**Kick-off: servo motor for our machine-operating customer**

The customer runs packaging and handling lines and repairs them in its own workshop. It needs a brushless servo motor for horizontal axes, 3,000 a year. The axes may coast when unpowered, so no brake is needed.

**Output:** 26.8 Nm at stall, 67.8 Nm peak, and 5.5 kW continuous at 3,000 rpm in 40 °C air, bolted to an aluminium plate about 300 mm square. Rotor inertia must stay under 0.0027 kg·m², because the axes start and stop constantly.

**Drive:** the existing 400 V class drives give 20.6 A continuous and 68 A peak (amplitude). They read absolute position within one turn as 1,024 sine/cosine periods plus a serial data pair, at 9 V. They have a trip input for a normally closed over-temperature contact.

**Machine side:** flange FF165, with four 12 mm holes on a 165 mm circle and a 130 j6 pilot. The shaft end is 28 j6 × 60 with an 8 × 7 × 40 key and an M10 centre hole. The shaft carries 1,000 N radially at the middle of its end, plus 400 N axially either way, for 15,000 h of bearing life at 3,000 rpm.

**Room:** body within 160 mm square, nothing more than 125 mm above the axis, and at most 325 mm behind the mounting face with the cable outlets turned any way. The existing cables end in M23 plugs (power, and 17-pole signal). They must be able to leave forwards or backwards, set by hand.

**Handling and surroundings:** one fitter lifts it, so 25 kg at most. Indoor dust, IP50, no liquids. Storage down to −30 °C.

**Repair:** the workshop must be able to change the position sensor without drawing the rotor.

We have a usual motor maker's shop: sheet metal, winding and impregnation, grinding, moulding, painting, turning and milling. Outside suppliers cover forgings, profiles, rubber, castings, magnets, laminations, electronics, sintered parts and bearings.

The designer's answer:

## What loads the shaft and the frame

Distances run rearward from the mounting face. The bearings centre at 20.5 and 222.5 mm, a span of 202 mm. The 1,000 N acts 30 mm ahead of the face, so the front bearing takes 1,000 × 252.5/202 = 1,250 N and the rear one 250 N. Peak torque is 67.8 Nm. Rated output is 5,500 W/314 rad/s = 17.5 Nm, so stall sets the copper and 3,000 rpm sets the iron loss.

## Torque from a slim rotor

Torque grows with radius squared times length, inertia with nearly the fourth power of radius. I therefore choose a long, thin rotor: magnets to radius 34.5 mm and a stack of 152.4 mm. Peak torque needs a gap shear of 67.8/(2π × 0.035² × 0.1524) = 58 kPa.

Twelve teeth face eight poles. Each coil has 96 turns of 0.95 mm wire, with four coils in parallel per phase. At 20.6 A amplitude a wire carries 3.6 A rms, or 5.1 A/mm², and the 2.64 kg of copper loses about 180 W hot.

Cogging repeats every 15°, so the rear three of six rotor hubs are turned over, which shifts their magnets by 7.5°. An aramid band 0.3 mm thick backs up the magnets' bond and leaves 0.6 mm of running gap. The radial load bends the shaft by only about 0.006 mm between the bearings (50.5 Nm on a 38 mm section).

| Choice | Taken | Weighed against | Why it loses |
|---|---|---|---|
| Rotor | radius 34.5, stack 152.4 | radius 40, stack 113 | inertia about 0.003 kg·m², over the limit |
| Winding | one coil per tooth, heads 12.3 mm long | coils spanning several teeth | heads cross and grow longer; 15 mm more at each end would use up the 325 mm |
| Core in housing | shrink fit | sliding fit with keys | 0.1 mm of air adds about 10 K at 180 W |
| Rear cover | open back with lid | closed cap | the connectors sit on the cover, so their plugs would have to be joined out of sight |

## Keeping the core tight, cold and hot

The core measures 132.24 mm and the housing bore 132 mm. At 200 °C the housing grows about 0.56 mm, which leaves 0.3 mm for dropping the core in. At 125 °C the fit is still 0.08 mm tight.

Cold, the thin wall sees about 0.24/132 × 70,000 = 127 MPa, and the tightest pair brings it to about 180 MPa at −30 °C. That calls for 6061-T6. The end threads stop short of the stretched zone.

Eight M5 screws join front bell and housing. At 5 kN each and friction 0.15 they hold 8 × 5,000 × 0.15 × 0.077 = 460 Nm against 67.8 Nm.

## One bearing locates, the other slides

The front 6306 is held both ways by shoulders, a circlip and a snap ring. The rear 6205 slides against a wave spring, because an aluminium frame outgrows a steel shaft by about 0.2 mm over 80 K.

The front outer ring is pressed by 0.04 mm, but the bell lets it go at about 80 °C. A greased O-ring in each seat keeps the outer ring from creeping.

An outward pull adds to the spring, which presses with about 265 N when warm: 400 + 265 = 665 N. The equivalent load is 0.56 × 1,250 + 1.8 × 665 = 1,900 N. With a 28 kN rating, life is (28/1.9)³ million turns, or about 17,800 h.

At the snap ring groove, 28.8 mm across, the shaft sees 41 Nm of bending (17 MPa) and 14 MPa of torsion. At the output keyway torsion is about 17 MPa. With notch factors of 5 in bending and 3 in torsion the groove governs: √(85² + 3 × 42²) = 112 MPa, against about 300 MPa that 42CrMo4 endures.

## Sensor, leads and over-temperature contact

The bought encoder sits on a 1:10 taper. Bolted rigidly, it would take the shaft's run-out in its own bearings. A folded spring-steel arm gives about 0.1 kN/mm sideways, so 0.05 mm costs some 5 N, while it stays stiff in rotation.

Two bought M23 elbows swivel 180° on the cover. The power leads (2.5 mm²) run through a grommet and a clip to a keyed plug in the rear bell. From its socket, leads go to a ring-shaped board on the coil pins. Earth has its own lug on the rear bell.

Three 150 °C switches in series lie under neighbouring coils, one per phase. Their leads pass through notches in the board to a separate socket.

## Pieces, materials and processes

| Piece | Material | Process | What it asks of the shape |
|---|---|---|---|
| Housing | 6061-T6 | extruded, bored, honed, tapped | one section throughout, screw lobes included |
| Front bell, rear bell, encoder cover | A356 | gravity die cast, machined | draft, and 1.2 mm stock on machined faces |
| Rear lid | 5052-H32 | laser cut, countersunk | flat |
| Shaft | 42CrMo4 | turned, milled, ground | steps falling toward both ends |
| Rotor hub (6) | sintered steel | pressed, bore ground | straight through, one shape for both skews |
| End ring (2) | 7075-T6 | turned | plain ring |
| End insulator (24) | PPS-GF40 | injection moulded | parted at the iron face, drafted |
| Slot liner (24), phase separator (12) | PPSU film | die cut; liner creased | flat blanks |
| Connection board | FR4 | etched, drilled | flat ring |
| Torque arm | stainless 301 | laser cut, folded | even 0.3 mm strip |

At 3,000 a year, permanent moulds and an extrusion die suit the frame. Hubs, insulators and films run to 18,000 to 72,000 a year, which suits pressing, moulding and die cutting. Core segments, magnets, bearings, encoder, connectors, plugs, switches and O-rings are bought.

## Assembly and repair

1. Insulate and wind the segments, close the ring, weld it, solder on the board and impregnate.
2. Shrink the stator into the hot housing.
3. Build the rotor with its front bell. Guide it in on a fixture, because the magnets pull.
4. Fit the rear bell over the sockets, then the encoder, then the cover with its connectors.
5. Join plugs, clips and earth through the open back, and close the lid.

To change the encoder, the workshop takes off the lid, cap and plug, then the four arm screws and the taper screw. The encoder with its arm reaches a radius of 42 mm and the opening is at least 55 mm, so it comes out backwards. The rotor stays put.

## Check against the brief

- **26.8 and 67.8 Nm:** to be tested. Hot, the estimate is 1.35 Nm an ampere, or 27.8 Nm at 20.6 A. The peak needs at least 50 A, and more as the iron saturates, against the drive's 68 A.
- **5.5 kW in 40 °C air:** to be tested. The estimate is 104 to 113 °C at the encoder, whose plug is rated 125 °C but whose own limit needs confirming with its supplier. The motor needs about 365 V, which leaves little for low mains. At 10% under, 360 V, it falls short: the buyer must name the drives' lowest output voltage, and the turns be matched to it.
- **Inertia:** met, about 0.0024 kg·m² against 0.0027 (hubs 0.0011, magnets 0.0009, shaft and the rest 0.0004).
- **Shaft loads:** met, 112 of about 300 MPa. **15,000 h:** met by fatigue life, 17,800 h; grease life at this heat is to be tested.
- **Machine interfaces:** met as drawn: four 12 mm holes on 165 mm, pilot 130 j6, shaft end 28 j6 × 60, key 8 × 7 × 40, M10 centre hole.
- **Drive signals and trip contact:** met by the bought encoder (1,024 sine/cosine periods, data pair, 9 V) and normally closed switches.
- **Room:** met. 142 mm square, 112.5 mm above the axis, 294 mm behind the face with an elbow turned back, against 160, 125 and 325 mm.
- **Cables either way:** met, 180° swivel.
- **25 kg:** met, 20 kg.
- **IP50:** to be tested. Six O-rings close the static joints; at the shaft only the bearing's own seals keep dust out.
- **−30 °C storage:** the housing's 180 MPa stays under the 240 MPa yield of 6061-T6; bonds and seals are to be tested.
- **Sensor change:** met for access, with the rotor in place. The 1:10 taper grips by itself, so its release is to be tested. A jacking thread in the encoder's shaft isn't in the model yet and must be agreed with its supplier.
- **No brake:** as asked.

Weak spots still open:
- The power connector is rated 30 A, so the 68 A peak (48 A rms) must be short. Its maker must state the time allowed, and the drive be set to it.
- If the case reaches 147 °C before the switches open, the loosest core fit keeps only 0.01 mm. That still holds about 130 Nm, but hangs on the expansion of the core and housing, which must be measured before release.
- The slot film's 180 °C class needs confirming with its supplier.

design.py (build123d, millimetres) builds the pieces and their assembly, and ends with product, the parts list, where each made piece names the folder of its shop programs. Its other words: bodies: what moves as one, the first standing still; joins: how the copies of a body hold; joints: a tree, each at 0 in the pose drawn; holds_by: the pair that keeps a setting, or hand, or load; cables: drawn only; order: each copy with the way it comes from, and how far; show: about six seconds of the product at work; stands: false if it is held, hung or bolted down; mounted: what a wall, door or bench holds; in_place: wound, tied or threaded where it sits; carries: the load of its use; yearly: how many are made in a year; spec: the ratings, loads, sizes and flows of such a product; drives: what moves each axis; tools: tool points with their payload; tolerances: datums, sizes and fits that matter, by piece. Part 1 of 2:

FILE: design.py
import functools
import math

from build123d import *

# Brushless servo motor, 26.8 Nm, 3000 rpm. Pieces lie about Z, which runs rearward from the mounting face; Y is up.

# Flange FF165
HALF, FLANGE_CORNER, FLANGE_T = 71, 7, 14
BOLT_CIRCLE, BOLT_HOLE, BOLT_CHAMFER = 165, 12, 0.7
PILOT_R, PILOT_H = 65, 3.1  # 130 j6
POCKET_R, HUB_R, RIB_W = 60, 41, 12
LEDGE_R, LEDGE_Z = 49.5, 3
POCKET_Z, FRONT_WALL_Z, FRONT_BOSS_Z = 20, 24, 34
BOSS_BEVEL = (6.7, 3.7)  # keeps the bearing boss off the live coil heads
RIB_CORE_AT, RIB_CORE = 55.2, (12.4, 7.5)
BOSS_CORE_IN_R, BOSS_CORE_OUT_R, BOSS_CORE_Z, FRONT_LIP_R = 41.6, 45.7, 9, 32.4
EJECTOR_AT, EJECTOR_R, EJECTOR_Z = (57, 8.5), 3.5, -2
NOTCH_Z, NOTCH_R, NOTCH_FROM, NOTCH_TO = 8.5, 5.5, 26, 49
TIE_A, TIE_B = 64.5, 41.5
SIDE_TIES = [(i * TIE_A, j * TIE_B) for i, j in ((1, 1), (-1, 1), (-1, -1), (1, -1))]
TOP_TIES = [(y, x) for x, y in SIDE_TIES]
TIE_HOLE, TIE_THREAD, TIE_DRILL = 5.5, 17, 20
DOWEL_AT, DOWEL_D, DOWEL_L, DOWEL_IN = (24, -66.5), 3, 10, 6
DOWEL_FIT, DOWEL_DRILL, DOWEL_HOLE, DOWEL_SINK = 2.98, 7.5, 3.2, 6
HEAD_SINK, HEAD_POCKET = (9.2, 3.5), 2  # the rear screws clamp 5.5 of the bell, and their heads rise into blind pockets in the cover
STOCK, LEAD_IN = 1.2, 0.7

# Housing
TUBE_R, STEP, PAD_HALF, LOBE_FROM = 70, 48, 17.5, 35.5
BORE_R, LAND_R, LAND_Z = 66, 65, FRONT_WALL_Z + 2
HOUSING_END, BELL_END = 223, 232
SPIGOT_L, SPIGOT_PLAY = 7, 0.02
BELL_SEAL, GLAND_W, GLAND_DEPTH = (128, 2), 2.65, 1.65  # greased, and squeezed by 17%
FRONT_GLAND_Z, BELL_GLAND_Z, COVER_GLAND_Z = FLANGE_T + 5, HOUSING_END - 3.3, BELL_END + 3

# Rear bell and encoder cover
BODY_END, REAR, COVER_WALL = 237, 277, 3.5
COVER_BORE_L, ROOF_BOSS_W, ROOF_BOSS_Y = 6.5, 27, 57
COVER_FRONT = dict(side=70.6, top=HALF + STOCK + 0.8, arm=34.5, pad=37, facet=99)
COVER_BACK = dict(side=69.4, top=HALF + STOCK, arm=32, pad=35.5, facet=97.5)
PRY_AT, PRY_SLOT, PRY_DEPTH = (58, STEP), (10, 6), 1.5  # two opposite notches for levering the cover off
# The cover's back is open for wiring and for service of the encoder; a flush lid closes it
LID_HALF, LID_CORNER, LID_T, LID_PLAY, OPENING_R = 66.1, 6.3, 3, 0.2, 60.5
LID_Z = REAR - LID_T
LID_SCREW_R, LID_SCREW_ANGLE, LID_SINK, LID_THREAD, LID_DRILL = 66.5, 22.5, 6.8, 8, 10
LID_SEAL, LID_GROOVE_W, LID_GROOVE_DEPTH = (124, 1.5), 2, 1.15
LID_GROOVE_R = sum(LID_SEAL) / 2
WEB_Z, WEB_END, PAD_Z, PAD_R = 234, 238, 251, 4.2
REAR_HUB_Z, REAR_HUB_R, SPRING_SEAT_Z = 215, 30.5, 231.9  # the wave spring's room opens by the bearings' end play and with heat
CREEP_Z, CREEP_SEAL, CREEP_W, CREEP_DEPTH = 223, (52, 1.5), 2, 1.33  # the greased O-ring that keeps the sliding bearing ring from creeping
RIM_R, REAR_LIP_R, HEADER_X, WINDOW_PLAY = 61, 21.5, 44, 1.2
REAR_RIBS, REAR_RIB_AT, REAR_RIB, REAR_RIB_H = (60, 120, 240, 300), 45.5, (35, 4.4), 14
ARM_SCREW, EARTH_AT, EARTH_ANGLE, EARTH_PAD_R = (11, 34), (-35, -35), 135, 5
CLIP_R, POWER_CLIP_ANGLE, SIGNAL_CLIP_ANGLE, PAD_THREAD, PAD_DRILL = 42, 128, 52, 8.5, 10.5
POWER_CLIP_D, SIGNAL_CLIP_D, CLIP_W, CLIP_T, CLIP_REACH = 7.5, 5.5, 8, 1, 8.5
M3_HOLE = 3.4

# M23 connectors, flange 28 with holes on a 22.6 square
PORT_X, PORT_Z, PORT_D = 21, 253, 18
BASE_W, BASE_HOLES, BASE_LOW, BASE_HIGH, NECK_H = 28, 22.6, 3, 12, 15
ELBOW_H, ELBOW_R, TURRET_R, BARREL_FROM, BARREL_TO, INSERT_R = 28.5, 13, 13.1, 22, 41, 10.3
INSERT_FROM, INSERT_FACE, CONTACT_L, POWER_PIN_D, SIGNAL_PIN_D = 26, 32, 13.5, 2, 1
SHROUD_R, MOUTH_SEAL = 9.1, (0.9, 3)  # the power insert's shroud, and the seal on its floor
BASE_THREAD, BASE_DRILL, PORT_DEPTH = 9.5, 11.5, 20
SHANK_R, SHANK_FROM, SHANK_GRIP = 11.3, BARREL_FROM - 5, 0.015  # the barrel's shank in the elbow
SEAL_BORE, SEAL_CORD, SEAL_DEPTH = 21, 1.5, 1.15

# Shaft: end 28 j6 x 60, key DIN 6885 A 8 x 7 x 40, centre hole DIN 332 D M10
NOSE_R, NOSE_L, KEY, KEYWAY_DEPTH, KEY_SETBACK, KEYWAY_RUNOUT = 14, 60, (8, 7, 40), 4, 6, 6.4
KEY_TIGHT, KEY_END_PLAY = 0.03, 0.2  # keyways P9
CENTRE_R, CENTRE_THREAD, CENTRE_DRILL = 6.5, 24, 30  # depths
FRONT_BEARING, FRONT_BEARING_Z = (30, 72, 19), 11  # 6306
REAR_BEARING, REAR_BEARING_Z = (25, 52, 15), 215  # 6205
FRONT_LANDS, REAR_LANDS, SEAL_T, SEAL_SUNK = (21.5, 30), (16.8, 22), 1.5, 0.4
FRONT_SHOULDER_Z, REAR_BEARING_END = FRONT_BEARING_Z + FRONT_BEARING[2], REAR_BEARING_Z + REAR_BEARING[2]
FRONT_JOURNAL_R, REAR_JOURNAL_R = (FRONT_BEARING[0] + 0.01) / 2, (REAR_BEARING[0] + 0.01) / 2  # k5
FRONT_SEAT_R, REAR_SEAT_R = (FRONT_BEARING[1] - 0.04) / 2, (REAR_BEARING[1] + 0.02) / 2  # P6, as the bell outgrows the ring when hot; H7, sliding
FRONT_CREEP_Z, FRONT_CREEP_SEAL = 25, (72, 1.5)  # keeps the front bearing's ring from creeping once the hot bell has let it go
CIRCLIP_T, CIRCLIP_GROOVE_W, CIRCLIP_GROOVE_R = 2.5, 2.65, 37.5  # DIN 472
SPRING_R, SPRING_STRIP, SPRING_WAVES = 23.9, (3.7, 0.7), 4
SNAP_T, SNAP_GROOVE_W, SNAP_GROOVE_R = 1.5, 1.6, 14.4
SHOULDER_R, COLLAR_R, COLLAR_Z, REAR_SHOULDER_R, SHAFT_END = 19, 22, 36, 15.5, 234
TAPER_D, TAPER_L, TAPER_THREAD, TAPER_DRILL = 9.25, 13, 25, 29  # encoder taper 1:10
TAPER_PILOT, TAPER_MOUTH_R = 7.5, 5.3

# Rotor
STACK_Z, STACK = 45, 152.4
STACK_END = STACK_Z + STACK
POLES, HUBS, SKEW = 8, 6, 7.5  # the rear three hubs are turned over, which skews their magnets by half a cogging pitch
HUB_L = STACK / HUBS
CORE_BORE_R, CORE_R, MAGNET_R, MAGNET_ARC, BAND_T = 19, 30.5, 34.5, 39, 0.3
HUB_RIB = (2.4, 2.9, 0.4)  # leaves each magnet 0.3 of play
HUB_CHAMFER, HUB_FLAT = 0.5, 0.2  # lead-in of the bore
SEAT_R = CORE_BORE_R - 0.015  # the sintered hubs slide on cold and free of stress, keyed and bonded
RING_R, RING_T, RING_EDGE = 34, 4, 0.5
RING_BORE_R = SEAT_R - 0.045  # shrink fit that is still 0.04 tight at 130 C
ROTOR_KEY, ROTOR_KEYWAY_DEPTH = (6, 6, 70), 3.5

# Stator; a segment's tooth lies along X
SEGMENTS, LAMINATION = 12, 0.35
STATOR_BORE_R, TIP_X, YOKE_X, TOOTH_HALF, TIP_HALF = 35.4, 37.5, 57, 6, 8.3
SHRINK = 0.24  # on the diameter: the core drops into the housing at 200 C, and is still tight when the thermal switches open
STATOR_R, STATOR_LEAD_IN, WELD_GROOVE_R = BORE_R + SHRINK / 2, 0.4, 1
TONGUE_AT, TONGUE_R, BACK_GROOVE_X, BACK_GROOVE_W = 62, 1.5, 62.7, 5
FILM, LINER_OVER, LINER_FLAP = 0.25, 3, 5  # 3 of creepage to the iron at the ends, over 6 round the flaps
CROWN_H, CROWN_R, RAIL_Y, GUIDE_H, LEDGE_H, LEDGE_L = 5, 2, 3.6, 9, 1.5, 4
WALL, POST_H, HORN_H, HORN_Y, INSULATOR_X = (1.8, 27), 9, 14, (2, 6), 64
SEPARATOR_R, SEPARATOR_OVER, SEPARATOR_CUT = (38.2, 58.5), 13.6, (6, 3.6)  # passes the coil heads; its inner corners are cut
# 0.95 wire over its enamel, and the turns of each nested layer, which leave it 0.7 to bow before it meets the separator
WIRE_D, LAYERS = 1.04, (18, 17, 18, 15, 12, 8, 6, 2)
# where each layer from the third on begins, and the coil's depth there
COIL_STEPS = [(YOKE_X - FILM - (turns + k % 2 / 2) * WIRE_D, (1 + k * math.cos(math.radians(30))) * WIRE_D) for k, turns in enumerate(LAYERS)][2:]
PIN_X, PIN_Y, PIN_D, PIN_L, PIN_IN, PIN_HOLE, PIN_WRAPS = 60, 9, 1.5, 13, 5.5, 1.8, 2  # 5 of each pin lie free between post and board
BOARD_Z, BOARD_T, BOARD_IN_R, BOARD_OUT_R = STACK_END + HORN_H, 1.6, 35, 63.5
PHASE_PADS, PHASE_HOLE = [(-38, 22), (-51, -10), (-38, -22)], 2.4  # U, V, W, each over a coil of its own phase
# Three neighbouring coils, one of each phase, are wound over a thermal switch; its leads rise through a notch in the board
SWITCHED, SWITCH_X, SWITCH_SIZE = (1, 0, 11), 46.5, (16, 6.5, CROWN_H - LEDGE_H)
SWITCH_NOTCH_X, SWITCH_NOTCH_W = 60.5, 5

# Sockets in the rear bell's web, and on the encoder
POWER_PITCH, SIGNAL_PITCH, HEADER_WALL, PLUG_OUT, PLUG_GRIP = 8.5, 4.2, 0.8, 1.6, 0.03
POWER_HEADER, THERMAL_HEADER, ENCODER_SOCKET = (10, 28, 11), (7, 12, 11), (5, 13, 4)
HEADER_FLANGE, HEADER_EAR, HEADER_THREAD = 3, 5, 6.5
POWER_POLES = [(0, j * POWER_PITCH) for j in (1, 0, -1)]  # U, V, W
THERMAL_POLES = [(0, j * SIGNAL_PITCH / 2) for j in (1, -1)]
POWER_CONTACT, THERMAL_CONTACT = (3.6, 5.5), (1.1, 2.4)  # pin and socket
HEADERS = ((-HEADER_X, POWER_HEADER), (HEADER_X, THERMAL_HEADER))
HEADER_SCREWS = [(x, j * (size[1] / 2 + HEADER_EAR)) for x, size in HEADERS for j in (1, -1)]

# Encoder
ENCODER_Z, ENCODER_END, ENCODER_R, SOCKET_X = 243, 262, 25, 16
ENCODER_BOARD_Z, CAP_END, CAP_WALL = ENCODER_END - 6, 269, 1
# Its torque arm is a ring with two crossed pairs of leaves: one pair holds the encoder and gives along X, the other stands on the bell and gives along Y.
# About 0.1 kN/mm across the shaft, 10 N/mm along it, and over 1500 Nm/rad about it
ARM_T, ARM_BEND_R, ARM_Z, ARM_HOLE_R = 0.3, 1.2, 240, 18
LEAF_X, LEAF_W, LEAF_SCREW_Y, LEAF_SCREW_Z, LEAF_THREAD = 27, 20, 6, 252.5, 5.5
LEG_Y, LEG_W, FOOT_Y, FOOT_SWING = 27.5, 32, 39, 2

UP = (Align.CENTER, Align.CENTER, Align.MIN)
DOWN = (Align.CENTER, Align.CENTER, Align.MAX)
CUT = Mode.SUBTRACT


def polar(r, degrees):
    return r * math.cos(math.radians(degrees)), r * math.sin(math.radians(degrees))


def level(z):
    return Plane.XY.offset(z)


def lid_outline(z, play=0):
    corner_r = (LID_HALF + play) / math.cos(math.radians(22.5))
    return outline([(*polar(corner_r, 22.5 + a), LID_CORNER + play) for a in range(0, 360, 45)], level(z))


def outline(corners, plane=Plane.XY):
    """A sketch through corners (u, v) or (u, v, radius)."""
    with BuildSketch(plane) as sketch:
        with BuildLine():
            Polyline([c[:2] for c in corners], close=True)
        make_face()
        for u, v, radius in (c for c in corners if len(c) == 3):
            fillet(sketch.vertices().sort_by_distance((u, v, 0))[0], radius)
    return sketch.sketch


def profile(corners):
    """A half section through corners (r, z), to be revolved about Z."""
    return outline(corners, Plane.XZ)


def band(r0, r1, z0, z1):
    return profile([(r0, z0), (r1, z0), (r1, z1), (r0, z1)])


def all_round(quarter):
    """The corners of a quarter, mirrored into all four."""
    half = quarter + [(-c[0], *c[1:]) for c in reversed(quarter)]
    return half + [(c[0], -c[1], *c[2:]) for c in reversed(half)]


ARM_SCREWS = all_round([ARM_SCREW])
CLIP_SCREWS = [polar(CLIP_R, angle) for angle in (POWER_CLIP_ANGLE, SIGNAL_CLIP_ANGLE)]
LID_SCREWS = [polar(LID_SCREW_R, LID_SCREW_ANGLE + a) for a in range(0, 360, 90)]


def gland(z):
    return band(BORE_R - GLAND_DEPTH, BORE_R + 1, z - GLAND_W / 2, z + GLAND_W / 2)


def blind_hole(d, depth, core=None, drilled=None):
    """A hole down from the origin: d to depth, then the core drill and its point."""
    core, drilled = core or d, drilled or depth
    step = [(core / 2, -depth), (core / 2, -drilled)] if drilled > depth else []
    with BuildPart() as hole:
        revolve(profile([(0, 0), (d / 2, 0), (d / 2, -depth), *step, (0, -drilled - 0.3 * core)]))
    return hole.part


def body_section(z, less=0, wider=0):
    """The stepped outline of the body: a tube with flat top and bottom, side pads and eight screw lobes.
    For draft, less shrinks it and wider opens its side grooves."""
    half, step = HALF - less, STEP - less
    with BuildSketch(level(z)) as sketch:
        add(outline(all_round([(half, PAD_HALF - wider, 1), (60, PAD_HALF + 2 - wider), (60, LOBE_FROM - 5 + wider), (half, LOBE_FROM + wider, 2),
                               (half, step, 3), (step, step, 6), (step, half, 3)])))
        Circle(TUBE_R - wider)
        fillet([v for v in sketch.vertices() if math.isclose(math.hypot(v.X, v.Y), TUBE_R - wider)], 1)
    return sketch.sketch


@functools.cache
def front_bell_casting():
    face, back, boss_r = -PILOT_H - STOCK, FLANGE_T + STOCK, BOSS_CORE_IN_R - 0.9
    with BuildPart() as pockets:
        with BuildSketch(level(face)) as sketch:
            Circle(POCKET_R)
            Circle(HUB_R, mode=CUT)
            for angle in (45, -45):
                Rectangle(2 * PILOT_R, RIB_W, rotation=angle, mode=CUT)
            fillet(sketch.vertices(), 2.5)
        extrude(amount=POCKET_Z - face, taper=2)
        fillet(pockets.edges().group_by(Axis.Z)[-1], 1.2)
    with BuildPart() as bell:
        flange = all_round([(HALF, HALF - FLANGE_CORNER, 7), (HALF - FLANGE_CORNER, HALF, 7)])
        extrude(outline(flange, level(back)), -FLANGE_T - 2 * STOCK, taper=1.3)
        notch = [(HALF + 2, NOTCH_FROM - 2), (HALF + 2, NOTCH_TO + 4), (HALF - 2, NOTCH_TO, 3), (HALF - 19, NOTCH_FROM + 19, NOTCH_R)]
        for side in (1, -1):
            tool = extrude(outline([(c[0], side * c[1], *c[2:]) for c in notch][::side], level(-STOCK)), NOTCH_Z + STOCK, taper=3, mode=Mode.PRIVATE)
            with PolarLocations(0, 4):
                add(tool, mode=CUT)
        revolve(profile([(30, face), (PILOT_R + STOCK, face), (PILOT_R + STOCK + 0.2, -STOCK, 1.6), (TUBE_R - 1, -STOCK), (TUBE_R - 0.5, back),
                         (BORE_R + STOCK + 0.3, back, 1.6), (BORE_R + STOCK, FRONT_WALL_Z), (30, FRONT_WALL_Z)]))
        add(pockets.part, mode=CUT)
        revolve(profile([(30, LEDGE_Z), (LEDGE_R, LEDGE_Z, 1), (LEDGE_R + 0.7, POCKET_Z, 1.2), (LEDGE_R + 3, POCKET_Z), (LEDGE_R + 3, FRONT_BOSS_Z), (30, FRONT_BOSS_Z)]))
        with PolarLocations(0, 4, 45), Locations([(EJECTOR_AT[0], side * EJECTOR_AT[1], EJECTOR_Z) for side in (1, -1)]):
            Cone(EJECTOR_R, EJECTOR_R + 0.8, POCKET_Z - EJECTOR_Z + 1, align=UP)
        # ribs and bearing boss are cored out from behind
        with BuildSketch(level(FRONT_WALL_Z)), PolarLocations(RIB_CORE_AT, 4, 45):
            RectangleRounded(*RIB_CORE, 2.5)
        extrude(amount=LEDGE_Z - FRONT_WALL_Z, taper=2.5, mode=CUT)
        revolve(profile([(BOSS_CORE_IN_R, BOSS_CORE_Z, 1.5), (BOSS_CORE_OUT_R, BOSS_CORE_Z, 1.5), (BOSS_CORE_OUT_R + 0.7, FRONT_WALL_Z, 1.5), (POCKET_R, FRONT_WALL_Z),
                         (POCKET_R, FRONT_BOSS_Z + 1), (boss_r - BOSS_BEVEL[0], FRONT_BOSS_Z + 1), (boss_r, FRONT_BOSS_Z + 1 - BOSS_BEVEL[1])]), mode=CUT)
        revolve(profile([(0, face), (FRONT_SEAT_R - STOCK, face), (FRONT_SEAT_R - STOCK - 1, FRONT_SHOULDER_Z - STOCK, 1), (FRONT_LIP_R, FRONT_SHOULDER_Z - STOCK),
                         (FRONT_LIP_R + 0.4, FRONT_BOSS_Z), (0, FRONT_BOSS_Z)]), mode=CUT)
        with Locations((0, 0, -STOCK)), PolarLocations(BOLT_CIRCLE / 2, 4, 45):
            Cone(BOLT_HOLE / 2 - STOCK, BOLT_HOLE / 2 - STOCK - 0.6, FLANGE_T + 2 * STOCK, align=UP, mode=CUT)
    return bell.part


# Turned faces, as (r, z) in the order in which they are cut
CLEAR_R = 100
FRONT_FACE = [(CLEAR_R, 0), (PILOT_R, 0), (PILOT_R, 0.5 - PILOT_H), (PILOT_R - 0.5, -PILOT_H)]
FRONT_SEAT = [(FRONT_SEAT_R + LEAD_IN, -PILOT_H), (FRONT_SEAT_R, LEAD_IN - PILOT_H), (FRONT_SEAT_R, FRONT_SHOULDER_Z)]
REAR_SEAT = [(REAR_SEAT_R + LEAD_IN, REAR_HUB_Z), (REAR_SEAT_R, REAR_HUB_Z + LEAD_IN), (REAR_SEAT_R, SPRING_SEAT_Z)]
COVER_SEAT = [(BORE_R + LEAD_IN, BELL_END), (BORE_R, BELL_END + 2 * LEAD_IN), (BORE_R, BELL_END + COVER_BORE_L)]


def spigot(tip, root):
    """A spigot from its chamfered tip to the face that it stands on."""
    r = BORE_R - SPIGOT_PLAY
    return [(r - LEAD_IN, tip), (r, tip + math.copysign(LEAD_IN, root - tip)), (r, root), (CLEAR_R, root)]


FRONT_SPIGOT = spigot(FRONT_WALL_Z, FLANGE_T)
BELL_SPIGOT = spigot(HOUSING_END - SPIGOT_L, HOUSING_END)
COVER_SPIGOT = spigot(WEB_END, BELL_END)


def make_front_bell():
    with BuildPart() as bell:
        add(front_bell_casting())
        revolve(profile([(0, -10), (CLEAR_R, -10), *FRONT_FACE, *FRONT_SEAT, (0, FRONT_SHOULDER_Z)]), mode=CUT)
        revolve(band(30, CIRCLIP_GROOVE_R, FRONT_BEARING_Z - CIRCLIP_GROOVE_W, FRONT_BEARING_Z), mode=CUT)
        revolve(band(0, FRONT_SEAT_R + CREEP_DEPTH, FRONT_CREEP_Z - CREEP_W / 2, FRONT_CREEP_Z + CREEP_W / 2), mode=CUT)
        revolve(profile([*FRONT_SPIGOT, (CLEAR_R, FRONT_WALL_Z)]), mode=CUT)
        revolve(gland(FRONT_GLAND_Z), mode=CUT)
        with PolarLocations(BOLT_CIRCLE / 2, 4, 45):
            Hole(BOLT_HOLE / 2)
            Cone(BOLT_HOLE / 2 + BOLT_CHAMFER, 0, BOLT_HOLE / 2 + BOLT_CHAMFER, align=UP, mode=CUT)
        with Locations(SIDE_TIES + TOP_TIES):
            Hole(TIE_HOLE / 2)
        with Locations((*DOWEL_AT, FLANGE_T)):
            add(blind_hole(DOWEL_HOLE, DOWEL_SINK), mode=CUT)
    return bell.part


def make_housing():
    with BuildPart() as housing:
        extrude(body_section(FLANGE_T), HOUSING_END - FLANGE_T)
        revolve(profile([(0, FLANGE_T), (BORE_R + LEAD_IN, FLANGE_T), (BORE_R, FLANGE_T + 2 * LEAD_IN), (BORE_R, LAND_Z), (LAND_R, LAND_Z),
                         (LAND_R, STACK_Z), (BORE_R, STACK_Z), (BORE_R, HOUSING_END - 2 * LEAD_IN), (BORE_R + LEAD_IN, HOUSING_END), (0, HOUSING_END)]), mode=CUT)
        for end in (Pos(Z=FLANGE_T) * Rot(Y=180), Pos(Z=HOUSING_END)):
            with Locations([Pos(at) * end for at in SIDE_TIES + TOP_TIES]):
                add(blind_hole(5, TIE_THREAD, 4.2, TIE_DRILL), mode=CUT)
            with Locations(Pos(DOWEL_AT) * end):
                add(blind_hole(DOWEL_FIT, DOWEL_IN, DOWEL_D - 0.2, DOWEL_DRILL), mode=CUT)
    return housing.part


@functools.cache
def rear_bell_casting():
    tip, hub, seat = HOUSING_END - SPIGOT_L, REAR_HUB_Z - STOCK, SPRING_SEAT_Z - STOCK
    with BuildPart() as bell:
        loft([body_section(HOUSING_END - STOCK), body_section(BELL_END + STOCK, 0.26, 0.26)], ruled=True)
        revolve(band(0, RIM_R + 2, tip, WEB_END), mode=CUT)
        revolve(profile([(REAR_SEAT_R - STOCK, hub), (REAR_HUB_R, hub), (REAR_HUB_R + 0.8, WEB_Z, 1.5), (RIM_R - 0.8, WEB_Z, 1.5), (RIM_R, tip + 3.5),
                         (RIM_R + 2.8, tip), (BORE_R + STOCK, tip), (BORE_R + STOCK + 0.2, HOUSING_END - STOCK, 1.6), (TUBE_R - 0.5, HOUSING_END - STOCK),
                         (TUBE_R - 0.5, BELL_END + STOCK), (BORE_R + STOCK + 0.2, BELL_END + STOCK, 1.6), (BORE_R + STOCK, WEB_END),
                         (REAR_LIP_R + 0.5, WEB_END), (REAR_LIP_R, seat), (REAR_SEAT_R - STOCK - 0.6, seat, 1.6)]))
        for angle in REAR_RIBS:
            with BuildSketch(level(WEB_Z + 1)), PolarLocations(REAR_RIB_AT, 1, angle):
                Rectangle(*REAR_RIB)
            extrude(amount=-REAR_RIB_H - 1, taper=2.5)
        for places, r in ((ARM_SCREWS + CLIP_SCREWS, PAD_R), ([EARTH_AT], EARTH_PAD_R)):
            with Locations(level(WEB_END)), Locations(places):
                Cone(r + 0.5, r, PAD_Z + STOCK - WEB_END, align=UP)
            fillet(bell.edges(Select.LAST).filter_by(GeomType.CIRCLE).filter_by(lambda e: math.isclose(e.radius, r + 0.5)), 1.6)
        for x, (width, length, _) in HEADERS:
            with BuildSketch(level(WEB_END)), Locations((x, 0)):
                RectangleRounded(width + 2 * WINDOW_PLAY, length + 2 * WINDOW_PLAY, 2)
            extrude(amount=WEB_Z - WEB_END - 1, taper=5, mode=CUT)
    return bell.part


def make_rear_bell():
    with BuildPart() as bell:
        add(rear_bell_casting())
        revolve(profile([*BELL_SPIGOT, (CLEAR_R, HOUSING_END - SPIGOT_L)]), mode=CUT)
        revolve(profile([*COVER_SPIGOT, (CLEAR_R, WEB_END)]), mode=CUT)
        revolve(profile([(0, REAR_HUB_Z - STOCK), (40, REAR_HUB_Z - STOCK), (40, REAR_HUB_Z), *REAR_SEAT, (0, SPRING_SEAT_Z)]), mode=CUT)
        revolve(band(0, BORE_R, PAD_Z, PAD_Z + STOCK), mode=CUT)
        revolve(band(0, REAR_SEAT_R + CREEP_DEPTH, CREEP_Z - CREEP_W / 2, CREEP_Z + CREEP_W / 2), mode=CUT)
        revolve(gland(BELL_GLAND_Z), mode=CUT)
        revolve(gland(COVER_GLAND_Z), mode=CUT)
        with Locations(level(BELL_END)):
            with Locations(TOP_TIES):
                CounterBoreHole(TIE_HOLE / 2, HEAD_SINK[0] / 2, HEAD_SINK[1])
            with Locations(SIDE_TIES):
                Hole(TIE_HOLE / 2)
            with Locations(DOWEL_AT):
                Hole(DOWEL_HOLE / 2)
        with Locations(level(PAD_Z)):
            with Locations(ARM_SCREWS + CLIP_SCREWS):
                add(blind_hole(3, PAD_THREAD, 2.5, PAD_DRILL), mode=CUT)
            with Locations(EARTH_AT):
                add(blind_hole(4, PAD_THREAD, 3.3, PAD_DRILL), mode=CUT)
            with Locations(HEADER_SCREWS):
                Hole(M3_HOLE / 2)
    return bell.part


def cover_section(z, side, top, arm, pad, facet):
    """A cross of four pads with slanted facets between them; the upper pad carries the connectors."""
    corners = all_round([(side, arm, 2.5), (facet - arm, arm, 3), (pad, facet - pad, 3), (pad, side, 2.5)])
    return outline([(x, top if y == side else y, r) for x, y, r in corners], level(z))


@functools.cache
def cover_casting():
    mouth = BELL_END - STOCK
    with BuildPart() as cover:
        loft([cover_section(BODY_END, **COVER_FRONT), cover_section(REAR, **COVER_BACK)], ruled=True)
        fillet(cover.edges().group_by(Axis.Z)[-1], 2)
        loft([body_section(mouth, wider=0.2), body_section(BODY_END, less=0.2)], ruled=True)
        with BuildSketch(level(mouth)), Locations((0, HALF)):
            Rectangle(2 * COVER_FRONT["pad"] + 1, 4 * STOCK)
        extrude(amount=BODY_END - mouth, taper=2)
        revolve(profile([(0, mouth), (BORE_R - STOCK, mouth), (BORE_R - STOCK - 1.2, LID_Z - COVER_WALL, 1.5), (OPENING_R + 0.3, LID_Z - COVER_WALL),
                         (OPENING_R, REAR), (0, REAR)]), mode=CUT)
        # a boss under the roof keeps the inner connector screws' holes blind
        for z, draft in ((BELL_END + COVER_BORE_L - STOCK, 0), (REAR, 1.2)):
            with BuildSketch(level(z)), Locations((0, ROOF_BOSS_Y + 5.5)):
                RectangleRounded(ROOF_BOSS_W + 2 * draft, 11 + 2 * draft, 1.5 + draft)
        loft(ruled=True)
    return cover.part


def make_encoder_cover():
    with BuildPart() as cover:
        add(cover_casting())
        revolve(profile([(0, BELL_END - STOCK), (CLEAR_R, BELL_END - STOCK), (CLEAR_R, BELL_END), *COVER_SEAT, (0, BELL_END + COVER_BORE_L)]), mode=CUT)
        with Locations(level(BELL_END)), Locations(SIDE_TIES):
            Hole(TIE_HOLE / 2)
        with Locations(level(BELL_END)), Locations(TOP_TIES):
            Cylinder(HEAD_SINK[0] / 2, HEAD_POCKET, align=UP, mode=CUT)
        with Locations(Pos(*DOWEL_AT, BELL_END) * Rot(Y=180)):
            add(blind_hole(DOWEL_HOLE, DOWEL_SINK), mode=CUT)
        with Locations(Plane((0, HALF, PORT_Z), x_dir=(1, 0, 0), z_dir=(0, 1, 0))):
            Box(2 * STEP, 60, 3, align=UP, mode=CUT)
            with GridLocations(2 * PORT_X, 0, 2, 1):
                Hole(PORT_D / 2, PORT_DEPTH)
                with GridLocations(BASE_HOLES, BASE_HOLES, 2, 2):
                    add(blind_hole(3, BASE_THREAD, 2.5, BASE_DRILL), mode=CUT)
        with BuildSketch(level(BELL_END)), PolarLocations(0, 2), Locations(PRY_AT):
            SlotOverall(*PRY_SLOT)
        extrude(amount=PRY_DEPTH, mode=CUT)
        extrude(lid_outline(LID_Z, LID_PLAY), LID_T, mode=CUT)
        revolve(band(LID_GROOVE_R - LID_GROOVE_W / 2, LID_GROOVE_R + LID_GROOVE_W / 2, LID_Z - LID_GROOVE_DEPTH, LID_Z), mode=CUT)
        with Locations(level(LID_Z)), Locations(LID_SCREWS):
            add(blind_hole(3, LID_THREAD, 2.5, LID_DRILL), mode=CUT)
    return cover.part


def make_rear_lid():
    with BuildPart() as lid:
        extrude(lid_outline(0), LID_T)
        with Locations(level(LID_T)), Locations(LID_SCREWS):
            CounterSinkHole(M3_HOLE / 2, LID_SINK / 2, counter_sink_angle=90)
    return lid.part


SEAT_END = STACK_END + RING_T + 2
SHAFT_FRONT = [(NOSE_R - 0.7, -NOSE_L), (NOSE_R, 0.7 - NOSE_L), (NOSE_R, 0), (FRONT_JOURNAL_R - 0.5, 0), (FRONT_JOURNAL_R, 0.5),
               (FRONT_JOURNAL_R, FRONT_SHOULDER_Z), (SHOULDER_R, FRONT_SHOULDER_Z), (COLLAR_R, COLLAR_Z)]
SHAFT_REAR = [(REAR_JOURNAL_R - 1, SHAFT_END), (REAR_JOURNAL_R, SHAFT_END - 1), (REAR_JOURNAL_R, REAR_BEARING_Z), (REAR_SHOULDER_R, REAR_BEARING_Z),
              (REAR_SHOULDER_R, SEAT_END), (SEAT_R - 0.6, SEAT_END), (SEAT_R, SEAT_END - 1.5), (SEAT_R, STACK_Z - RING_T), (COLLAR_R, STACK_Z - RING_T)]
KEY_Z, ROTOR_KEY_ZS = KEY_SETBACK + KEY[2] / 2 - NOSE_L, (STACK_Z + STACK / 4, STACK_END - STACK / 4)
KEY_SEAT = Plane((NOSE_R - KEYWAY_DEPTH, 0, KEY_Z), x_dir=(0, 0, 1), z_dir=(1, 0, 0))
ROTOR_KEY_SEATS = [Plane((CORE_BORE_R - ROTOR_KEYWAY_DEPTH, 0, z), x_dir=(0, 0, 1), z_dir=(1, 0, 0)) for z in ROTOR_KEY_ZS]


def make_shaft():
    with BuildPart() as shaft:
        revolve(profile([(0, -NOSE_L), *SHAFT_FRONT, *reversed(SHAFT_REAR), (0, SHAFT_END)]))
        revolve(band(SNAP_GROOVE_R, COLLAR_R, FRONT_BEARING_Z - SNAP_GROOVE_W, FRONT_BEARING_Z), mode=CUT)
        with Locations(Pos(Z=-NOSE_L) * Rot(Y=180)):
            add(blind_hole(10, CENTRE_THREAD, 8.5, CENTRE_DRILL), mode=CUT)
            Cone(0, CENTRE_R, CENTRE_R / math.tan(math.radians(30)), align=DOWN, mode=CUT)
        with Locations(level(SHAFT_END)):
            add(blind_hole(5, TAPER_THREAD, 4.2, TAPER_DRILL), mode=CUT)
            add(blind_hole(TAPER_PILOT, TAPER_L + 0.5), mode=CUT)
            Cone(0, TAPER_MOUTH_R, TAPER_MOUTH_R / math.tan(math.radians(30)), align=DOWN, mode=CUT)
            Cone(TAPER_D / 2 - TAPER_L / 20, TAPER_D / 2, TAPER_L, align=DOWN, mode=CUT)
        with BuildSketch(KEY_SEAT), Locations((-KEYWAY_RUNOUT / 2, 0)):
            SlotOverall(KEY[2] + KEYWAY_RUNOUT, KEY[0] - KEY_TIGHT)
        extrude(amount=KEY[1], mode=CUT)
        with BuildSketch(*ROTOR_KEY_SEATS):
            SlotOverall(ROTOR_KEY[2] + KEY_END_PLAY, ROTOR_KEY[0] - KEY_TIGHT)
        extrude(amount=ROTOR_KEY[1], mode=CUT)
    return shaft.part


def make_rotor_hub(bore_r=CORE_BORE_R):
    with BuildPart() as hub:
        with BuildSketch() as sketch:
            Circle(CORE_R)
            with PolarLocations(CORE_R, POLES, SKEW / 2):
                RectangleRounded(*HUB_RIB)
            fillet([v for v in sketch.vertices() if math.isclose(math.hypot(v.X, v.Y), CORE_R) and abs(v.Y) > 0.1], 0.25)
            Circle(bore_r, mode=CUT)
            with Locations((CORE_BORE_R, 0)):
                RectangleRounded(5.6, ROTOR_KEY[0] + 0.1, 0.3, mode=CUT)
            with PolarLocations(0, POLES, 180 / POLES):
                add(outline([(23, -3.8, 1.5), (27, -5.4, 1.5), (27, 5.4, 1.5), (23, 3.8, 1.5)]), mode=CUT)
        extrude(amount=HUB_L)
        flat_r = CORE_BORE_R + HUB_FLAT
        for end in (Location(), Pos(Z=HUB_L) * Rot(X=180)):
            with Locations(end):
                Cone(flat_r + HUB_CHAMFER, flat_r, HUB_CHAMFER, align=UP, mode=CUT)
    return hub.part


def make_end_ring():
    with BuildPart() as ring:
        revolve(band(RING_BORE_R, RING_R, 0, RING_T))
        chamfer(ring.edges().filter_by(GeomType.CIRCLE), RING_EDGE)
    return ring.part


def make_end_insulator():
    with BuildPart() as cap:
        with BuildSketch():
            with Locations((TIP_X - 3, 0)):
                RectangleRounded(6, 2 * TIP_HALF, 0.6)
            Circle(STATOR_BORE_R + 0.4, mode=CUT)
        extrude(amount=GUIDE_H, taper=1)
        with BuildSketch(), Locations((YOKE_X + WALL[0] / 2, 0)):
            RectangleRounded(*WALL, 0.6)
        extrude(amount=HORN_H, taper=1)
        # the wall is cut down round the pins and opened for a switch's leads; two horns are left to carry the board
        for side in (1, -1):
            gap = [(side * HORN_Y[1], HORN_H), (side * (HORN_Y[1] + 0.2), POST_H, 0.6), (side * WALL[1], POST_H), (side * WALL[1], HORN_H)]
            extrude(outline(gap, Plane.YZ.offset(YOKE_X)), WALL[0], dir=(1, 0, 0), mode=CUT)
        slot = [(HORN_Y[0] + 0.3, HORN_H), (HORN_Y[0], LEDGE_H), (-HORN_Y[0], LEDGE_H), (-HORN_Y[0] - 0.3, HORN_H)]
        extrude(outline(slot, Plane.YZ.offset(YOKE_X)), WALL[0], dir=(1, 0, 0), mode=CUT)
        for side in (1, -1):
            rail = [(side * RAIL_Y, 0), (side * TOOTH_HALF, 0), (side * (TOOTH_HALF - 0.09), CROWN_H, CROWN_R), (side * (RAIL_Y + 0.1), CROWN_H)]
            extrude(outline(rail, Plane.YZ.offset(TIP_X - 1)), YOKE_X - TIP_X + 2, dir=(1, 0, 0))
        with Locations((TIP_X - 1 + LEDGE_L / 2, 0), (YOKE_X - LEDGE_L, 0), (YOKE_X - 1, 0)):  # ledges for a switch
            Box(LEDGE_L, 2 * RAIL_Y + 1, LEDGE_H, align=UP)
        flange = [(YOKE_X + 1, 12.5), (62.4, 12.5, 1), (INSULATOR_X, 3)]
        extrude(outline([(c[0], -c[1], *c[2:]) for c in flange] + flange[::-1]), LEDGE_H, taper=2)
        with Locations((PIN_X, PIN_Y), (PIN_X, -PIN_Y)):
            Cone(2.15, 2, POST_H, align=UP)
            with Locations((0, 0, POST_H)):
                Hole((PIN_D - 0.014) / 2, PIN_IN)
        with BuildSketch(), Locations(((BACK_GROOVE_X + INSULATOR_X) / 2, 0)):
            RectangleRounded(INSULATOR_X - BACK_GROOVE_X - 0.1, BACK_GROOVE_W - 0.2, 0.4)
        extrude(amount=-2.5, taper=3)
    return cap.part


SLOT_ANGLE = 180 / SEGMENTS


def liner_face(inset):
    """The liner's face on the iron, or a face inset from it: flap, tooth tip, tooth, yoke and flap. The flaps lie against the separator."""
    slope, off = math.tan(math.radians(SLOT_ANGLE)), FILM / 2 + 0.03 + inset
    flap = lambda x: (x, x * slope - off / math.cos(math.radians(SLOT_ANGLE)))
    tip, yoke, tooth, r = TIP_X + inset, YOKE_X - inset, TOOTH_HALF + inset, 2 * FILM - inset
    shift = inset * math.sin(math.radians(SLOT_ANGLE))
    return [flap(TIP_X + LINER_FLAP + shift), (*flap(tip), r), (tip, tooth, r), (yoke, tooth, r), (*flap(yoke), r), flap(YOKE_X - LINER_FLAP + shift)]


def make_slot_liner():  # its creased flaps stand open for winding, and are then folded over the coil as drawn
    with BuildPart() as liner:
        extrude(outline(liner_face(0) + liner_face(FILM)[::-1]), STACK / 2 + LINER_OVER, both=True)
    return liner.part


def separator_corners():
    (inner, outer), end = SEPARATOR_R, STACK / 2 + SEPARATOR_OVER
    half = [(outer, end, 1), (inner + SEPARATOR_CUT[0], end, 2), (inner, end - SEPARATOR_CUT[1], 1)]
    return half + [(x, -y, r) for x, y, r in reversed(half)]


def make_phase_separator():
    with BuildPart() as strip:
        extrude(outline(separator_corners()), FILM / 2, both=True)
    return strip.part


def make_connection_board():
    with BuildPart() as board:
        with BuildSketch():
            Circle(BOARD_OUT_R)
            Circle(BOARD_IN_R, mode=CUT)
            with PolarLocations(PIN_X, SEGMENTS), GridLocations(0, 2 * PIN_Y, 1, 2):
                Circle(PIN_HOLE / 2, mode=CUT)
            with Locations(PHASE_PADS):
                Circle(PHASE_HOLE / 2, mode=CUT)
            for k in SWITCHED:
                with PolarLocations(BOARD_OUT_R, 1, k * 360 / SEGMENTS):
                    SlotCenterToCenter(2 * (BOARD_OUT_R - SWITCH_NOTCH_X), SWITCH_NOTCH_W, mode=CUT)
        extrude(amount=BOARD_T)
    return board.part


def arm_ring():
    """The corners of a quarter of the torque arm's flat ring, from the root of a leaf to that of a leg."""
    x, y = LEAF_X - ARM_BEND_R, LEG_Y - ARM_BEND_R
    return [(x, LEAF_W / 2), (x - 2, LEAF_W / 2, 1), (LEG_W / 2, y - 2, 1), (LEG_W / 2, y)]


def foot_slots(shift=0):
    """Four slots about the axis, for setting the commutation angle; shift moves them outward along Y."""
    r, angle = math.hypot(*ARM_SCREW), math.degrees(math.atan2(ARM_SCREW[1], ARM_SCREW[0]))
    with BuildSketch() as slots:
        for middle in (angle, 180 - angle, -angle, angle - 180):
            with BuildLine(mode=Mode.PRIVATE):
                swing = CenterArc((0, math.copysign(shift, middle)), r, middle - FOOT_SWING, 2 * FOOT_SWING)
            SlotArc(swing, M3_HOLE)
    return slots.sketch


def make_torque_arm():
    t, r, top, foot = ARM_T, ARM_BEND_R, ENCODER_BOARD_Z - ARM_Z, PAD_Z - ARM_Z
    with BuildPart() as arm:
        with BuildSketch():
            add(outline(all_round(arm_ring())))
            Circle(ARM_HOLE_R, mode=CUT)
        extrude(amount=t)
        for s in (1, -1):
            leaf = [(LEAF_X - r - 1, 0), (LEAF_X + t, 0, r + t), (LEAF_X + t, top), (LEAF_X, top), (LEAF_X, t, r), (LEAF_X - r - 1, t)]
            extrude(outline([(s * c[0], *c[1:]) for c in leaf], Plane.XZ), LEAF_W / 2, both=True)
            leg = [(LEG_Y - r - 1, 0), (LEG_Y + t, 0, r + t), (LEG_Y + t, foot, r), (FOOT_Y, foot), (FOOT_Y, foot + t), (LEG_Y, foot + t, r + t),
                   (LEG_Y, t, r), (LEG_Y - r - 1, t)]
            extrude(outline([(s * c[0], *c[1:]) for c in leg], Plane.YZ), LEG_W / 2, both=True)
        with Locations(Plane.YZ), Locations([(s * LEAF_SCREW_Y, LEAF_SCREW_Z - ARM_Z) for s in (1, -1)]):
            Hole(M3_HOLE / 2)
        extrude(foot_slots(), top, dir=(0, 0, 1), mode=CUT)
    return arm.part


# Bought parts


def make_ring(bore, outside, height):
    with BuildPart() as ring:
        revolve(band(bore / 2, outside / 2, 0, height))
    return ring.part


def make_pin(d, length):
    with BuildPart() as pin:
        Cylinder(d / 2, length, align=UP)
        chamfer(pin.edges().filter_by(GeomType.CIRCLE), d / 10)
    return pin.part


def make_cap_screw(d, length):
    head, key = {3: (5.5, 2.5), 4: (7, 3), 5: (8.5, 4)}[d]
    with BuildPart() as screw:
        revolve(profile([(0, -length), (0.38 * d, -length), (d / 2, 0.12 * d - length), (d / 2, 0), (head / 2, 0), (head / 2, 0.9 * d), (head / 2 - 0.08 * d, d), (0, d)]))
        with BuildSketch(level(d)):
            RegularPolygon(key / 2, 6, major_radius=False)
        extrude(amount=-0.55 * d, mode=CUT)
    return screw.part


def make_pan_screw(length):
    with BuildPart() as screw:
        revolve(profile([(0, -length), (1.15, -length), (1.5, 0.36 - length), (1.5, 0), (2.8, 0), (2.8, 2.4, 1.3), (0, 2.4)]))
        with BuildSketch(level(2.4)):
            Rectangle(3, 0.7)
            Rectangle(0.7, 3)
        extrude(amount=-1.4, mode=CUT)
    return screw.part


def make_sunk_screw(length):
    with BuildPart() as screw:
        revolve(profile([(0, -length), (1.2, -length), (1.5, 0.3 - length), (1.5, -1.86), (3.36, 0), (0, 0)]))
        with BuildSketch():
            RegularPolygon(1, 6, major_radius=False)
        extrude(amount=-1.3, mode=CUT)
    return screw.part


def make_o_ring(bore, cord):
    with BuildPart() as ring:
        Torus((bore + cord) / 2, cord / 2)
    return ring.part


def make_key(width, height, length):
    with BuildPart() as key:
        with BuildSketch():
            SlotOverall(length, width)
        extrude(amount=height)
        chamfer(key.edges().filter_by(Plane.XY), 0.3)
    return key.part


def ball_track(bore, outside, width):
    """Radius of the pitch circle and of a ball."""
    return (bore + outside) / 4, 0.145 * (outside - bore)


def make_inner_ring(size, land_r):
    with BuildPart() as ring:
        revolve(profile([(size[0] / 2, 0, 1), (land_r, 0), (land_r, size[2]), (size[0] / 2, size[2], 1)]))
        with Locations(level(size[2] / 2)):
            Torus(*ball_track(*size), mode=CUT)
    return ring.part


def make_outer_ring(size, land_r):
    """The eight balls are drawn as one with it, without their cage"""
    pitch_r, ball_r = ball_track(*size)
    with BuildPart() as ring:
        revolve(profile([(land_r, 0), (size[1] / 2, 0, 1), (size[1] / 2, size[2], 1), (land_r, size[2])]))
        with Locations(level(size[2] / 2)), PolarLocations(pitch_r, 8):
            Sphere(ball_r - 0.02, rotation=(0, 0, 180))
    return ring.part


def make_bearing_seal(lands):
    return make_ring(2 * lands[0] + 0.1, 2 * lands[1], SEAL_T)


def make_circlip():
    with BuildPart() as clip:
        with BuildSketch():
            Circle(CIRCLIP_GROOVE_R)
            with Locations((1.3, 0)):
                Circle(CIRCLIP_GROOVE_R - 5, mode=CUT)
            with Locations((31.5, 7), (31.5, -7)):
                Circle(3.6)
                Circle(1.5, mode=CUT)
            with Locations((CIRCLIP_GROOVE_R, 0)):
                Rectangle(20, 8, mode=CUT)
        extrude(amount=CIRCLIP_T)
    return clip.part


def make_snap_ring():
    with BuildPart() as ring:
        revolve(band(SNAP_GROOVE_R, SNAP_GROOVE_R + 2.3, 0, SNAP_T), revolution_arc=345)
    return ring.part


def make_wave_spring():  # 3.6 high when free; drawn only 0.4 higher than its room
    width, strip = SPRING_STRIP
    rise = (SPRING_SEAT_Z - REAR_BEARING_END + 0.4 - strip) / 2
    with BuildPart() as spring:
        for start in (0, 180):
            for angle in range(start, start + 181, 9):
                with BuildSketch(Plane((*polar(SPRING_R, angle), rise * math.cos(math.radians(SPRING_WAVES * angle))), x_dir=polar(1, angle), z_dir=polar(1, angle + 90))):
                    Rectangle(width, strip)
            loft()
    return spring.part


def make_magnet():
    with BuildPart() as magnet:
        revolve(band(CORE_R, MAGNET_R, 0.05, HUB_L - 0.05), revolution_arc=MAGNET_ARC)
    return magnet.part


def make_stator_core():
    """Twelve stacks of bonded laminations, ground as a ring. They are parted for winding, closed again in the same order and laser welded
    in the grooves of their seams; the ring is drawn as one"""
    half = [(STATOR_BORE_R - 2, TIP_HALF), (TIP_X, TIP_HALF, 0.5), (TIP_X, TOOTH_HALF), (YOKE_X + 1, TOOTH_HALF)]
    tooth = outline([(c[0], -c[1], *c[2:]) for c in half] + half[::-1])
    with BuildSketch() as seam:  # round a half-round tongue
        Circle(TONGUE_R)
        Circle(TONGUE_R - 0.1, mode=CUT)
        split(bisect_by=Plane.XZ, keep=Keep.BOTTOM)
    with BuildPart() as core:
        with BuildSketch():
            Circle(STATOR_R)
            RegularPolygon(YOKE_X, SEGMENTS, major_radius=False, rotation=SLOT_ANGLE, mode=CUT)
            with PolarLocations(0, SEGMENTS):
                add(tooth)
            Circle(STATOR_BORE_R, mode=CUT)
            with PolarLocations(BACK_GROOVE_X + 2, SEGMENTS):
                RectangleRounded(4, BACK_GROOVE_W, 0.5, mode=CUT)
            with PolarLocations(STATOR_R, SEGMENTS, SLOT_ANGLE):
                Circle(WELD_GROOVE_R, mode=CUT)
            with PolarLocations(TONGUE_AT, SEGMENTS, SLOT_ANGLE):
                add(seam.sketch, mode=CUT)
        extrude(amount=STACK)
        revolve(profile([(STATOR_R - STATOR_LEAD_IN, 0), (STATOR_R + STATOR_LEAD_IN, 0), (STATOR_R + STATOR_LEAD_IN, 6 * STATOR_LEAD_IN)]), mode=CUT)
    return core.part


def make_coil():
    width, length = 2 * (TOOTH_HALF + FILM), STACK + 2 * CROWN_H
    with BuildPart() as coil:
        for start, depth in COIL_STEPS:
            with BuildSketch(Plane.YZ.offset(start)):
                RectangleRounded(width + 2 * depth, length + 2 * depth, CROWN_R + depth)
                RectangleRounded(width, length, CROWN_R, mode=CUT)
            extrude(amount=YOKE_X - FILM - start)
        ends = coil.faces().sort_by(Axis.X)
        chamfer([e for end in (ends[0], ends[-1]) for e in end.inner_wires()[0].edges()], 0.3)
        # both ends are stripped, wrapped round their pins and soldered before the board goes on
        with Locations([(PIN_X, side * PIN_Y, STACK / 2 + POST_H + 0.1 + PIN_WRAPS * WIRE_D / 2) for side in (1, -1)]):
            Cylinder(PIN_D / 2 + WIRE_D, PIN_WRAPS * WIRE_D)
            Cylinder(WIRE_D / 2, PIN_X - YOKE_X + 1, rotation=(0, -90, 0), align=UP)
            Cylinder(PIN_D / 2 + 0.02, PIN_L, mode=CUT)
    return coil.part


def make_thermal_switch():  # in its insulating cap
    with BuildPart() as switch:
        Box(*SWITCH_SIZE, align=UP)
        fillet(switch.edges().filter_by(Axis.X), 0.5)
    return switch.part

def keyed(width, length):
    """The inside of a header; a cut corner keys the plug."""
    x, y = width / 2 - HEADER_WALL, length / 2 - HEADER_WALL
    return outline([(-x, -y), (x, -y), (x, y - 1), (x - 1, y), (-x, y)], level(HEADER_WALL))


def make_header(width, length, height):
    with BuildPart() as header:
        Box(width, length, height, align=UP)
        chamfer(header.edges().group_by(Axis.Z)[-1], 0.4)
        extrude(keyed(width, length), height, mode=CUT)
    return header.part


def make_panel_header(size, poles, pin_d):
    """A socket that is screwed to a wall from behind, by two ears with threaded inserts."""
    ears = [(0, side * (size[1] / 2 + HEADER_EAR)) for side in (1, -1)]
    with BuildPart() as header:
        add(make_header(*size))
        with BuildSketch():
            RectangleRounded(size[0], size[1] + 2 * HEADER_EAR + 7, 3)
        extrude(amount=-HEADER_FLANGE)
        with Locations(ears):
            Cylinder(3, HEADER_THREAD, align=DOWN)
            Hole(1.5)
        with Locations(poles):
            Hole(pin_d / 2)
    return header.part


def make_plug(width, length, height, poles=(), socket_d=0):
    with BuildPart() as plug:
        with Locations(level(height)):
            Box(width, length, (PLUG_OUT - 1) * height, align=UP)
        extrude(keyed(width + PLUG_GRIP, length + PLUG_GRIP), height - HEADER_WALL)
        chamfer(plug.edges().group_by(Axis.Z)[0], 0.3)
        for pole in poles:
            with Locations(pole):
                Hole(socket_d / 2)
    return plug.part


def make_header_pin(header, contact):
    return make_pin(contact[0], HEADER_FLANGE + 0.7 * header[2])


def make_plug_contact(header, contact):
    return make_ring(*contact, PLUG_OUT * header[2] - HEADER_WALL)


def make_earth_lug():
    with BuildPart() as lug:
        with BuildSketch():
            Circle(4)
            with Locations((6, 0)):
                Rectangle(8, 3.6)
            Circle(2.15, mode=CUT)
        extrude(amount=0.8)
        with BuildSketch(Plane.YZ.offset(8)), Locations((0, 2.2)):
            Circle(2.1)
            Circle(1.2, mode=CUT)
        extrude(amount=6)
    return lug.part


def make_lead_clip(d):  # its screw stands on Z, and the leads run along Y
    with BuildPart() as clip:
        with BuildSketch(Plane.XZ):
            with Locations((-4, 0)):
                Rectangle(CLIP_REACH + 4, 2 * CLIP_T, align=(Align.MIN, Align.MIN))
            with Locations((CLIP_REACH, d / 2 + CLIP_T)):
                Circle(d / 2 + CLIP_T)
                Circle(d / 2, mode=CUT)
        extrude(amount=CLIP_W / 2, both=True)
        Hole(M3_HOLE / 2)
    return clip.part


LEAF_SCREWS = [Plane((i * LEAF_X, j * LEAF_SCREW_Y, LEAF_SCREW_Z), z_dir=(i, 0, 0)) for i in (1, -1) for j in (1, -1)]


def make_encoder_body():
    z, lip_r = ENCODER_BOARD_Z, ENCODER_R - CAP_WALL + 0.02
    with BuildPart() as body:
        with Locations(level(z)):
            Box(2 * LEAF_X, LEAF_W, 2 * (z - LEAF_SCREW_Z), align=DOWN)
        revolve(profile([(0, ENCODER_Z), (ENCODER_R, ENCODER_Z, 1), (ENCODER_R, z), (lip_r, z), (lip_r, z + 2.6), (lip_r - 0.3, z + 3), (0, z + 3)]))
        revolve(profile([(0, ENCODER_Z), (6.05, ENCODER_Z), (6.05, z - 4), (21, z - 4), (21, z), (23, z), (23, z + 3), (0, z + 3)]), mode=CUT)
        with Locations(LEAF_SCREWS):
            Cylinder(1.5, LEAF_THREAD, align=DOWN, mode=CUT)
    return body.part


def make_encoder_cap():  # keeps the leads off the board and the turning screw
    height = CAP_END - ENCODER_BOARD_Z
    with BuildPart() as cap:
        revolve(profile([(ENCODER_R - CAP_WALL, 0), (ENCODER_R, 0), (ENCODER_R, height, 2), (0, height), (0, height - CAP_WALL), (ENCODER_R - CAP_WALL, height - CAP_WALL, 1)]))
        with Locations((ENCODER_R, 0)):
            Box(6, 4.5, height - 3.5, align=UP, mode=CUT)
    return cap.part


def make_encoder_shaft():  # with its code disc
    tip, disc = SHAFT_END - TAPER_L + 1, ENCODER_BOARD_Z - 2.5
    with BuildPart() as shaft:
        revolve(profile([(2.7, tip), (TAPER_D / 2 - (TAPER_L - 1) / 20, tip), (TAPER_D / 2 + 0.1, SHAFT_END + 2), (6, SHAFT_END + 2), (6, disc), (20, disc),
                         (20, disc + 1), (6, disc + 1), (6, ENCODER_END), (2.7, ENCODER_END)]))
    return shaft.part


def make_encoder_board():
    with BuildPart() as board:
        revolve(band(9, 22.9, 0, BOARD_T))
        with Locations(level(BOARD_T)):
            with Locations((SOCKET_X, 0)):
                add(make_header(*ENCODER_SOCKET))
            with PolarLocations(SOCKET_X, 3, 90, 270):
                Box(7, 7, 1.4, align=UP)
    return board.part


# The connectors stand on Z and look along -Y.
MOUTH = Plane((0, 0, ELBOW_H), x_dir=(1, 0, 0), z_dir=(0, -1, 0))
POWER_PINS = [polar(6, 180), polar(6, 90), polar(6, 0), (0, 0)]  # U, V, W, earth
BRAKE_PINS = [polar(6.8, 270 + 26 * k) for k in range(-2, 3)]
FEEDBACK_PINS = [polar(r, 90 + 360 * k / count) for r, count in ((7.5, 11), (3.7, 5), (0, 1)) for k in range(count)]  # 1 to 11, 12 to 16, 17
THERMAL_PINS = (14, 13)


def make_connector_base():
    half = BASE_W / 2
    with BuildPart() as base:
        with BuildSketch():
            RectangleRounded(BASE_W, BASE_W, 3)
        extrude(amount=BASE_HIGH)
        extrude(outline([(5, BASE_HIGH), (half, BASE_LOW), (half, BASE_HIGH)], Plane.YZ), half, both=True, mode=CUT)
        Cylinder(12.5, NECK_H, align=UP)
        with Locations((0, BASE_HOLES / 2 + 1, BASE_LOW)), GridLocations(BASE_HOLES + 2, 0, 2, 1):
            Cylinder(4.6, NECK_H, align=UP, mode=CUT)
        with GridLocations(BASE_HOLES, BASE_HOLES, 2, 2):
            Hole(1.6)
        Hole(PORT_D / 2)
        revolve(band(0, 10.55, 5, NECK_H), mode=CUT)
        revolve(band(0, 11.05, 6.9, 9.1), mode=CUT)
        revolve(band(SEAL_BORE / 2 - 0.2, SEAL_BORE / 2 + 1.8, 0, SEAL_DEPTH), mode=CUT)
    return base.part


def make_connector_elbow():
    with BuildPart() as elbow:
        with BuildSketch(MOUTH.offset(-14.5)):
            Circle(ELBOW_R)
        extrude(amount=BARREL_FROM + 14.5)
        with BuildSketch(), Locations((0, 0.8 - BARREL_FROM)):
            SlotCenterToCenter(2 * BARREL_FROM, 2 * ELBOW_R - 1, rotation=90)
        extrude(amount=2 * ELBOW_H, mode=Mode.INTERSECT)
        revolve(profile([(0, 5.1), (10.5, 5.1), (10.5, 7), (11, 8), (11, 9), (10.5, 9), (10.5, NECK_H), (TURRET_R, NECK_H, 1), (TURRET_R, ELBOW_H + 5, 6), (0, ELBOW_H + 5)]))
        Cylinder(PORT_D / 2, ELBOW_H, align=UP, mode=CUT)
        with BuildSketch(MOUTH.offset(-7)):
            Circle(INSERT_R - 0.5)
        extrude(amount=BARREL_TO, mode=CUT)
        with BuildSketch(MOUTH.offset(SHANK_FROM)):
            Circle(SHANK_R)
        extrude(amount=BARREL_TO, mode=CUT)
    return elbow.part


def make_connector_barrel():
    """M23 x 1 thread, quick-lock flats and collar; Z runs toward the mouth."""
    with BuildPart() as barrel:
        revolve(band(INSERT_R, SHANK_R + SHANK_GRIP, SHANK_FROM + 0.2, BARREL_FROM))
        revolve(profile([(INSERT_R, BARREL_FROM), (ELBOW_R, BARREL_FROM), (ELBOW_R, BARREL_FROM + 3, 0.8), (11.2, BARREL_FROM + 3), (11.2, BARREL_FROM + 5),
                         (12.2, BARREL_FROM + 5, 0.4), (12.2, BARREL_TO - 8), (11.5, BARREL_TO - 7), (11.5, BARREL_TO - 0.5), (11, BARREL_TO), (INSERT_R, BARREL_TO)]))
        with Locations(level(BARREL_FROM + 4)), PolarLocations(12.6, 6, 15):
            Box(2, 9, 13, align=UP, mode=CUT)
    return barrel.part


def make_feedback_insert():
    with BuildPart() as insert:
        revolve(band(0, INSERT_R, INSERT_FROM, BARREL_TO - 0.5))
        with Locations(level(BARREL_TO)), Locations(FEEDBACK_PINS):
            CounterBoreHole(SIGNAL_PIN_D / 2, 0.9, BARREL_TO - INSERT_FACE)
    return insert.part


def make_power_insert():
    with BuildPart() as insert:
        revolve(band(0, INSERT_R, INSERT_FROM, BARREL_TO - 0.5))
        revolve(band(0, SHROUD_R, INSERT_FACE, BARREL_TO), mode=CUT)
        for places, d in ((POWER_PINS, POWER_PIN_D), (BRAKE_PINS, SIGNAL_PIN_D)):
            with Locations(level(INSERT_FACE)), Locations(places):
                Hole(d / 2)
    return insert.part


def make_mouth_seal():
    inner, top = SHROUD_R - MOUTH_SEAL[0], INSERT_FACE + MOUTH_SEAL[1]
    with BuildPart() as seal:
        revolve(profile([(inner, INSERT_FACE), (SHROUD_R, INSERT_FACE), (SHROUD_R, top), (inner, top, 0.7)]))
    return seal.part
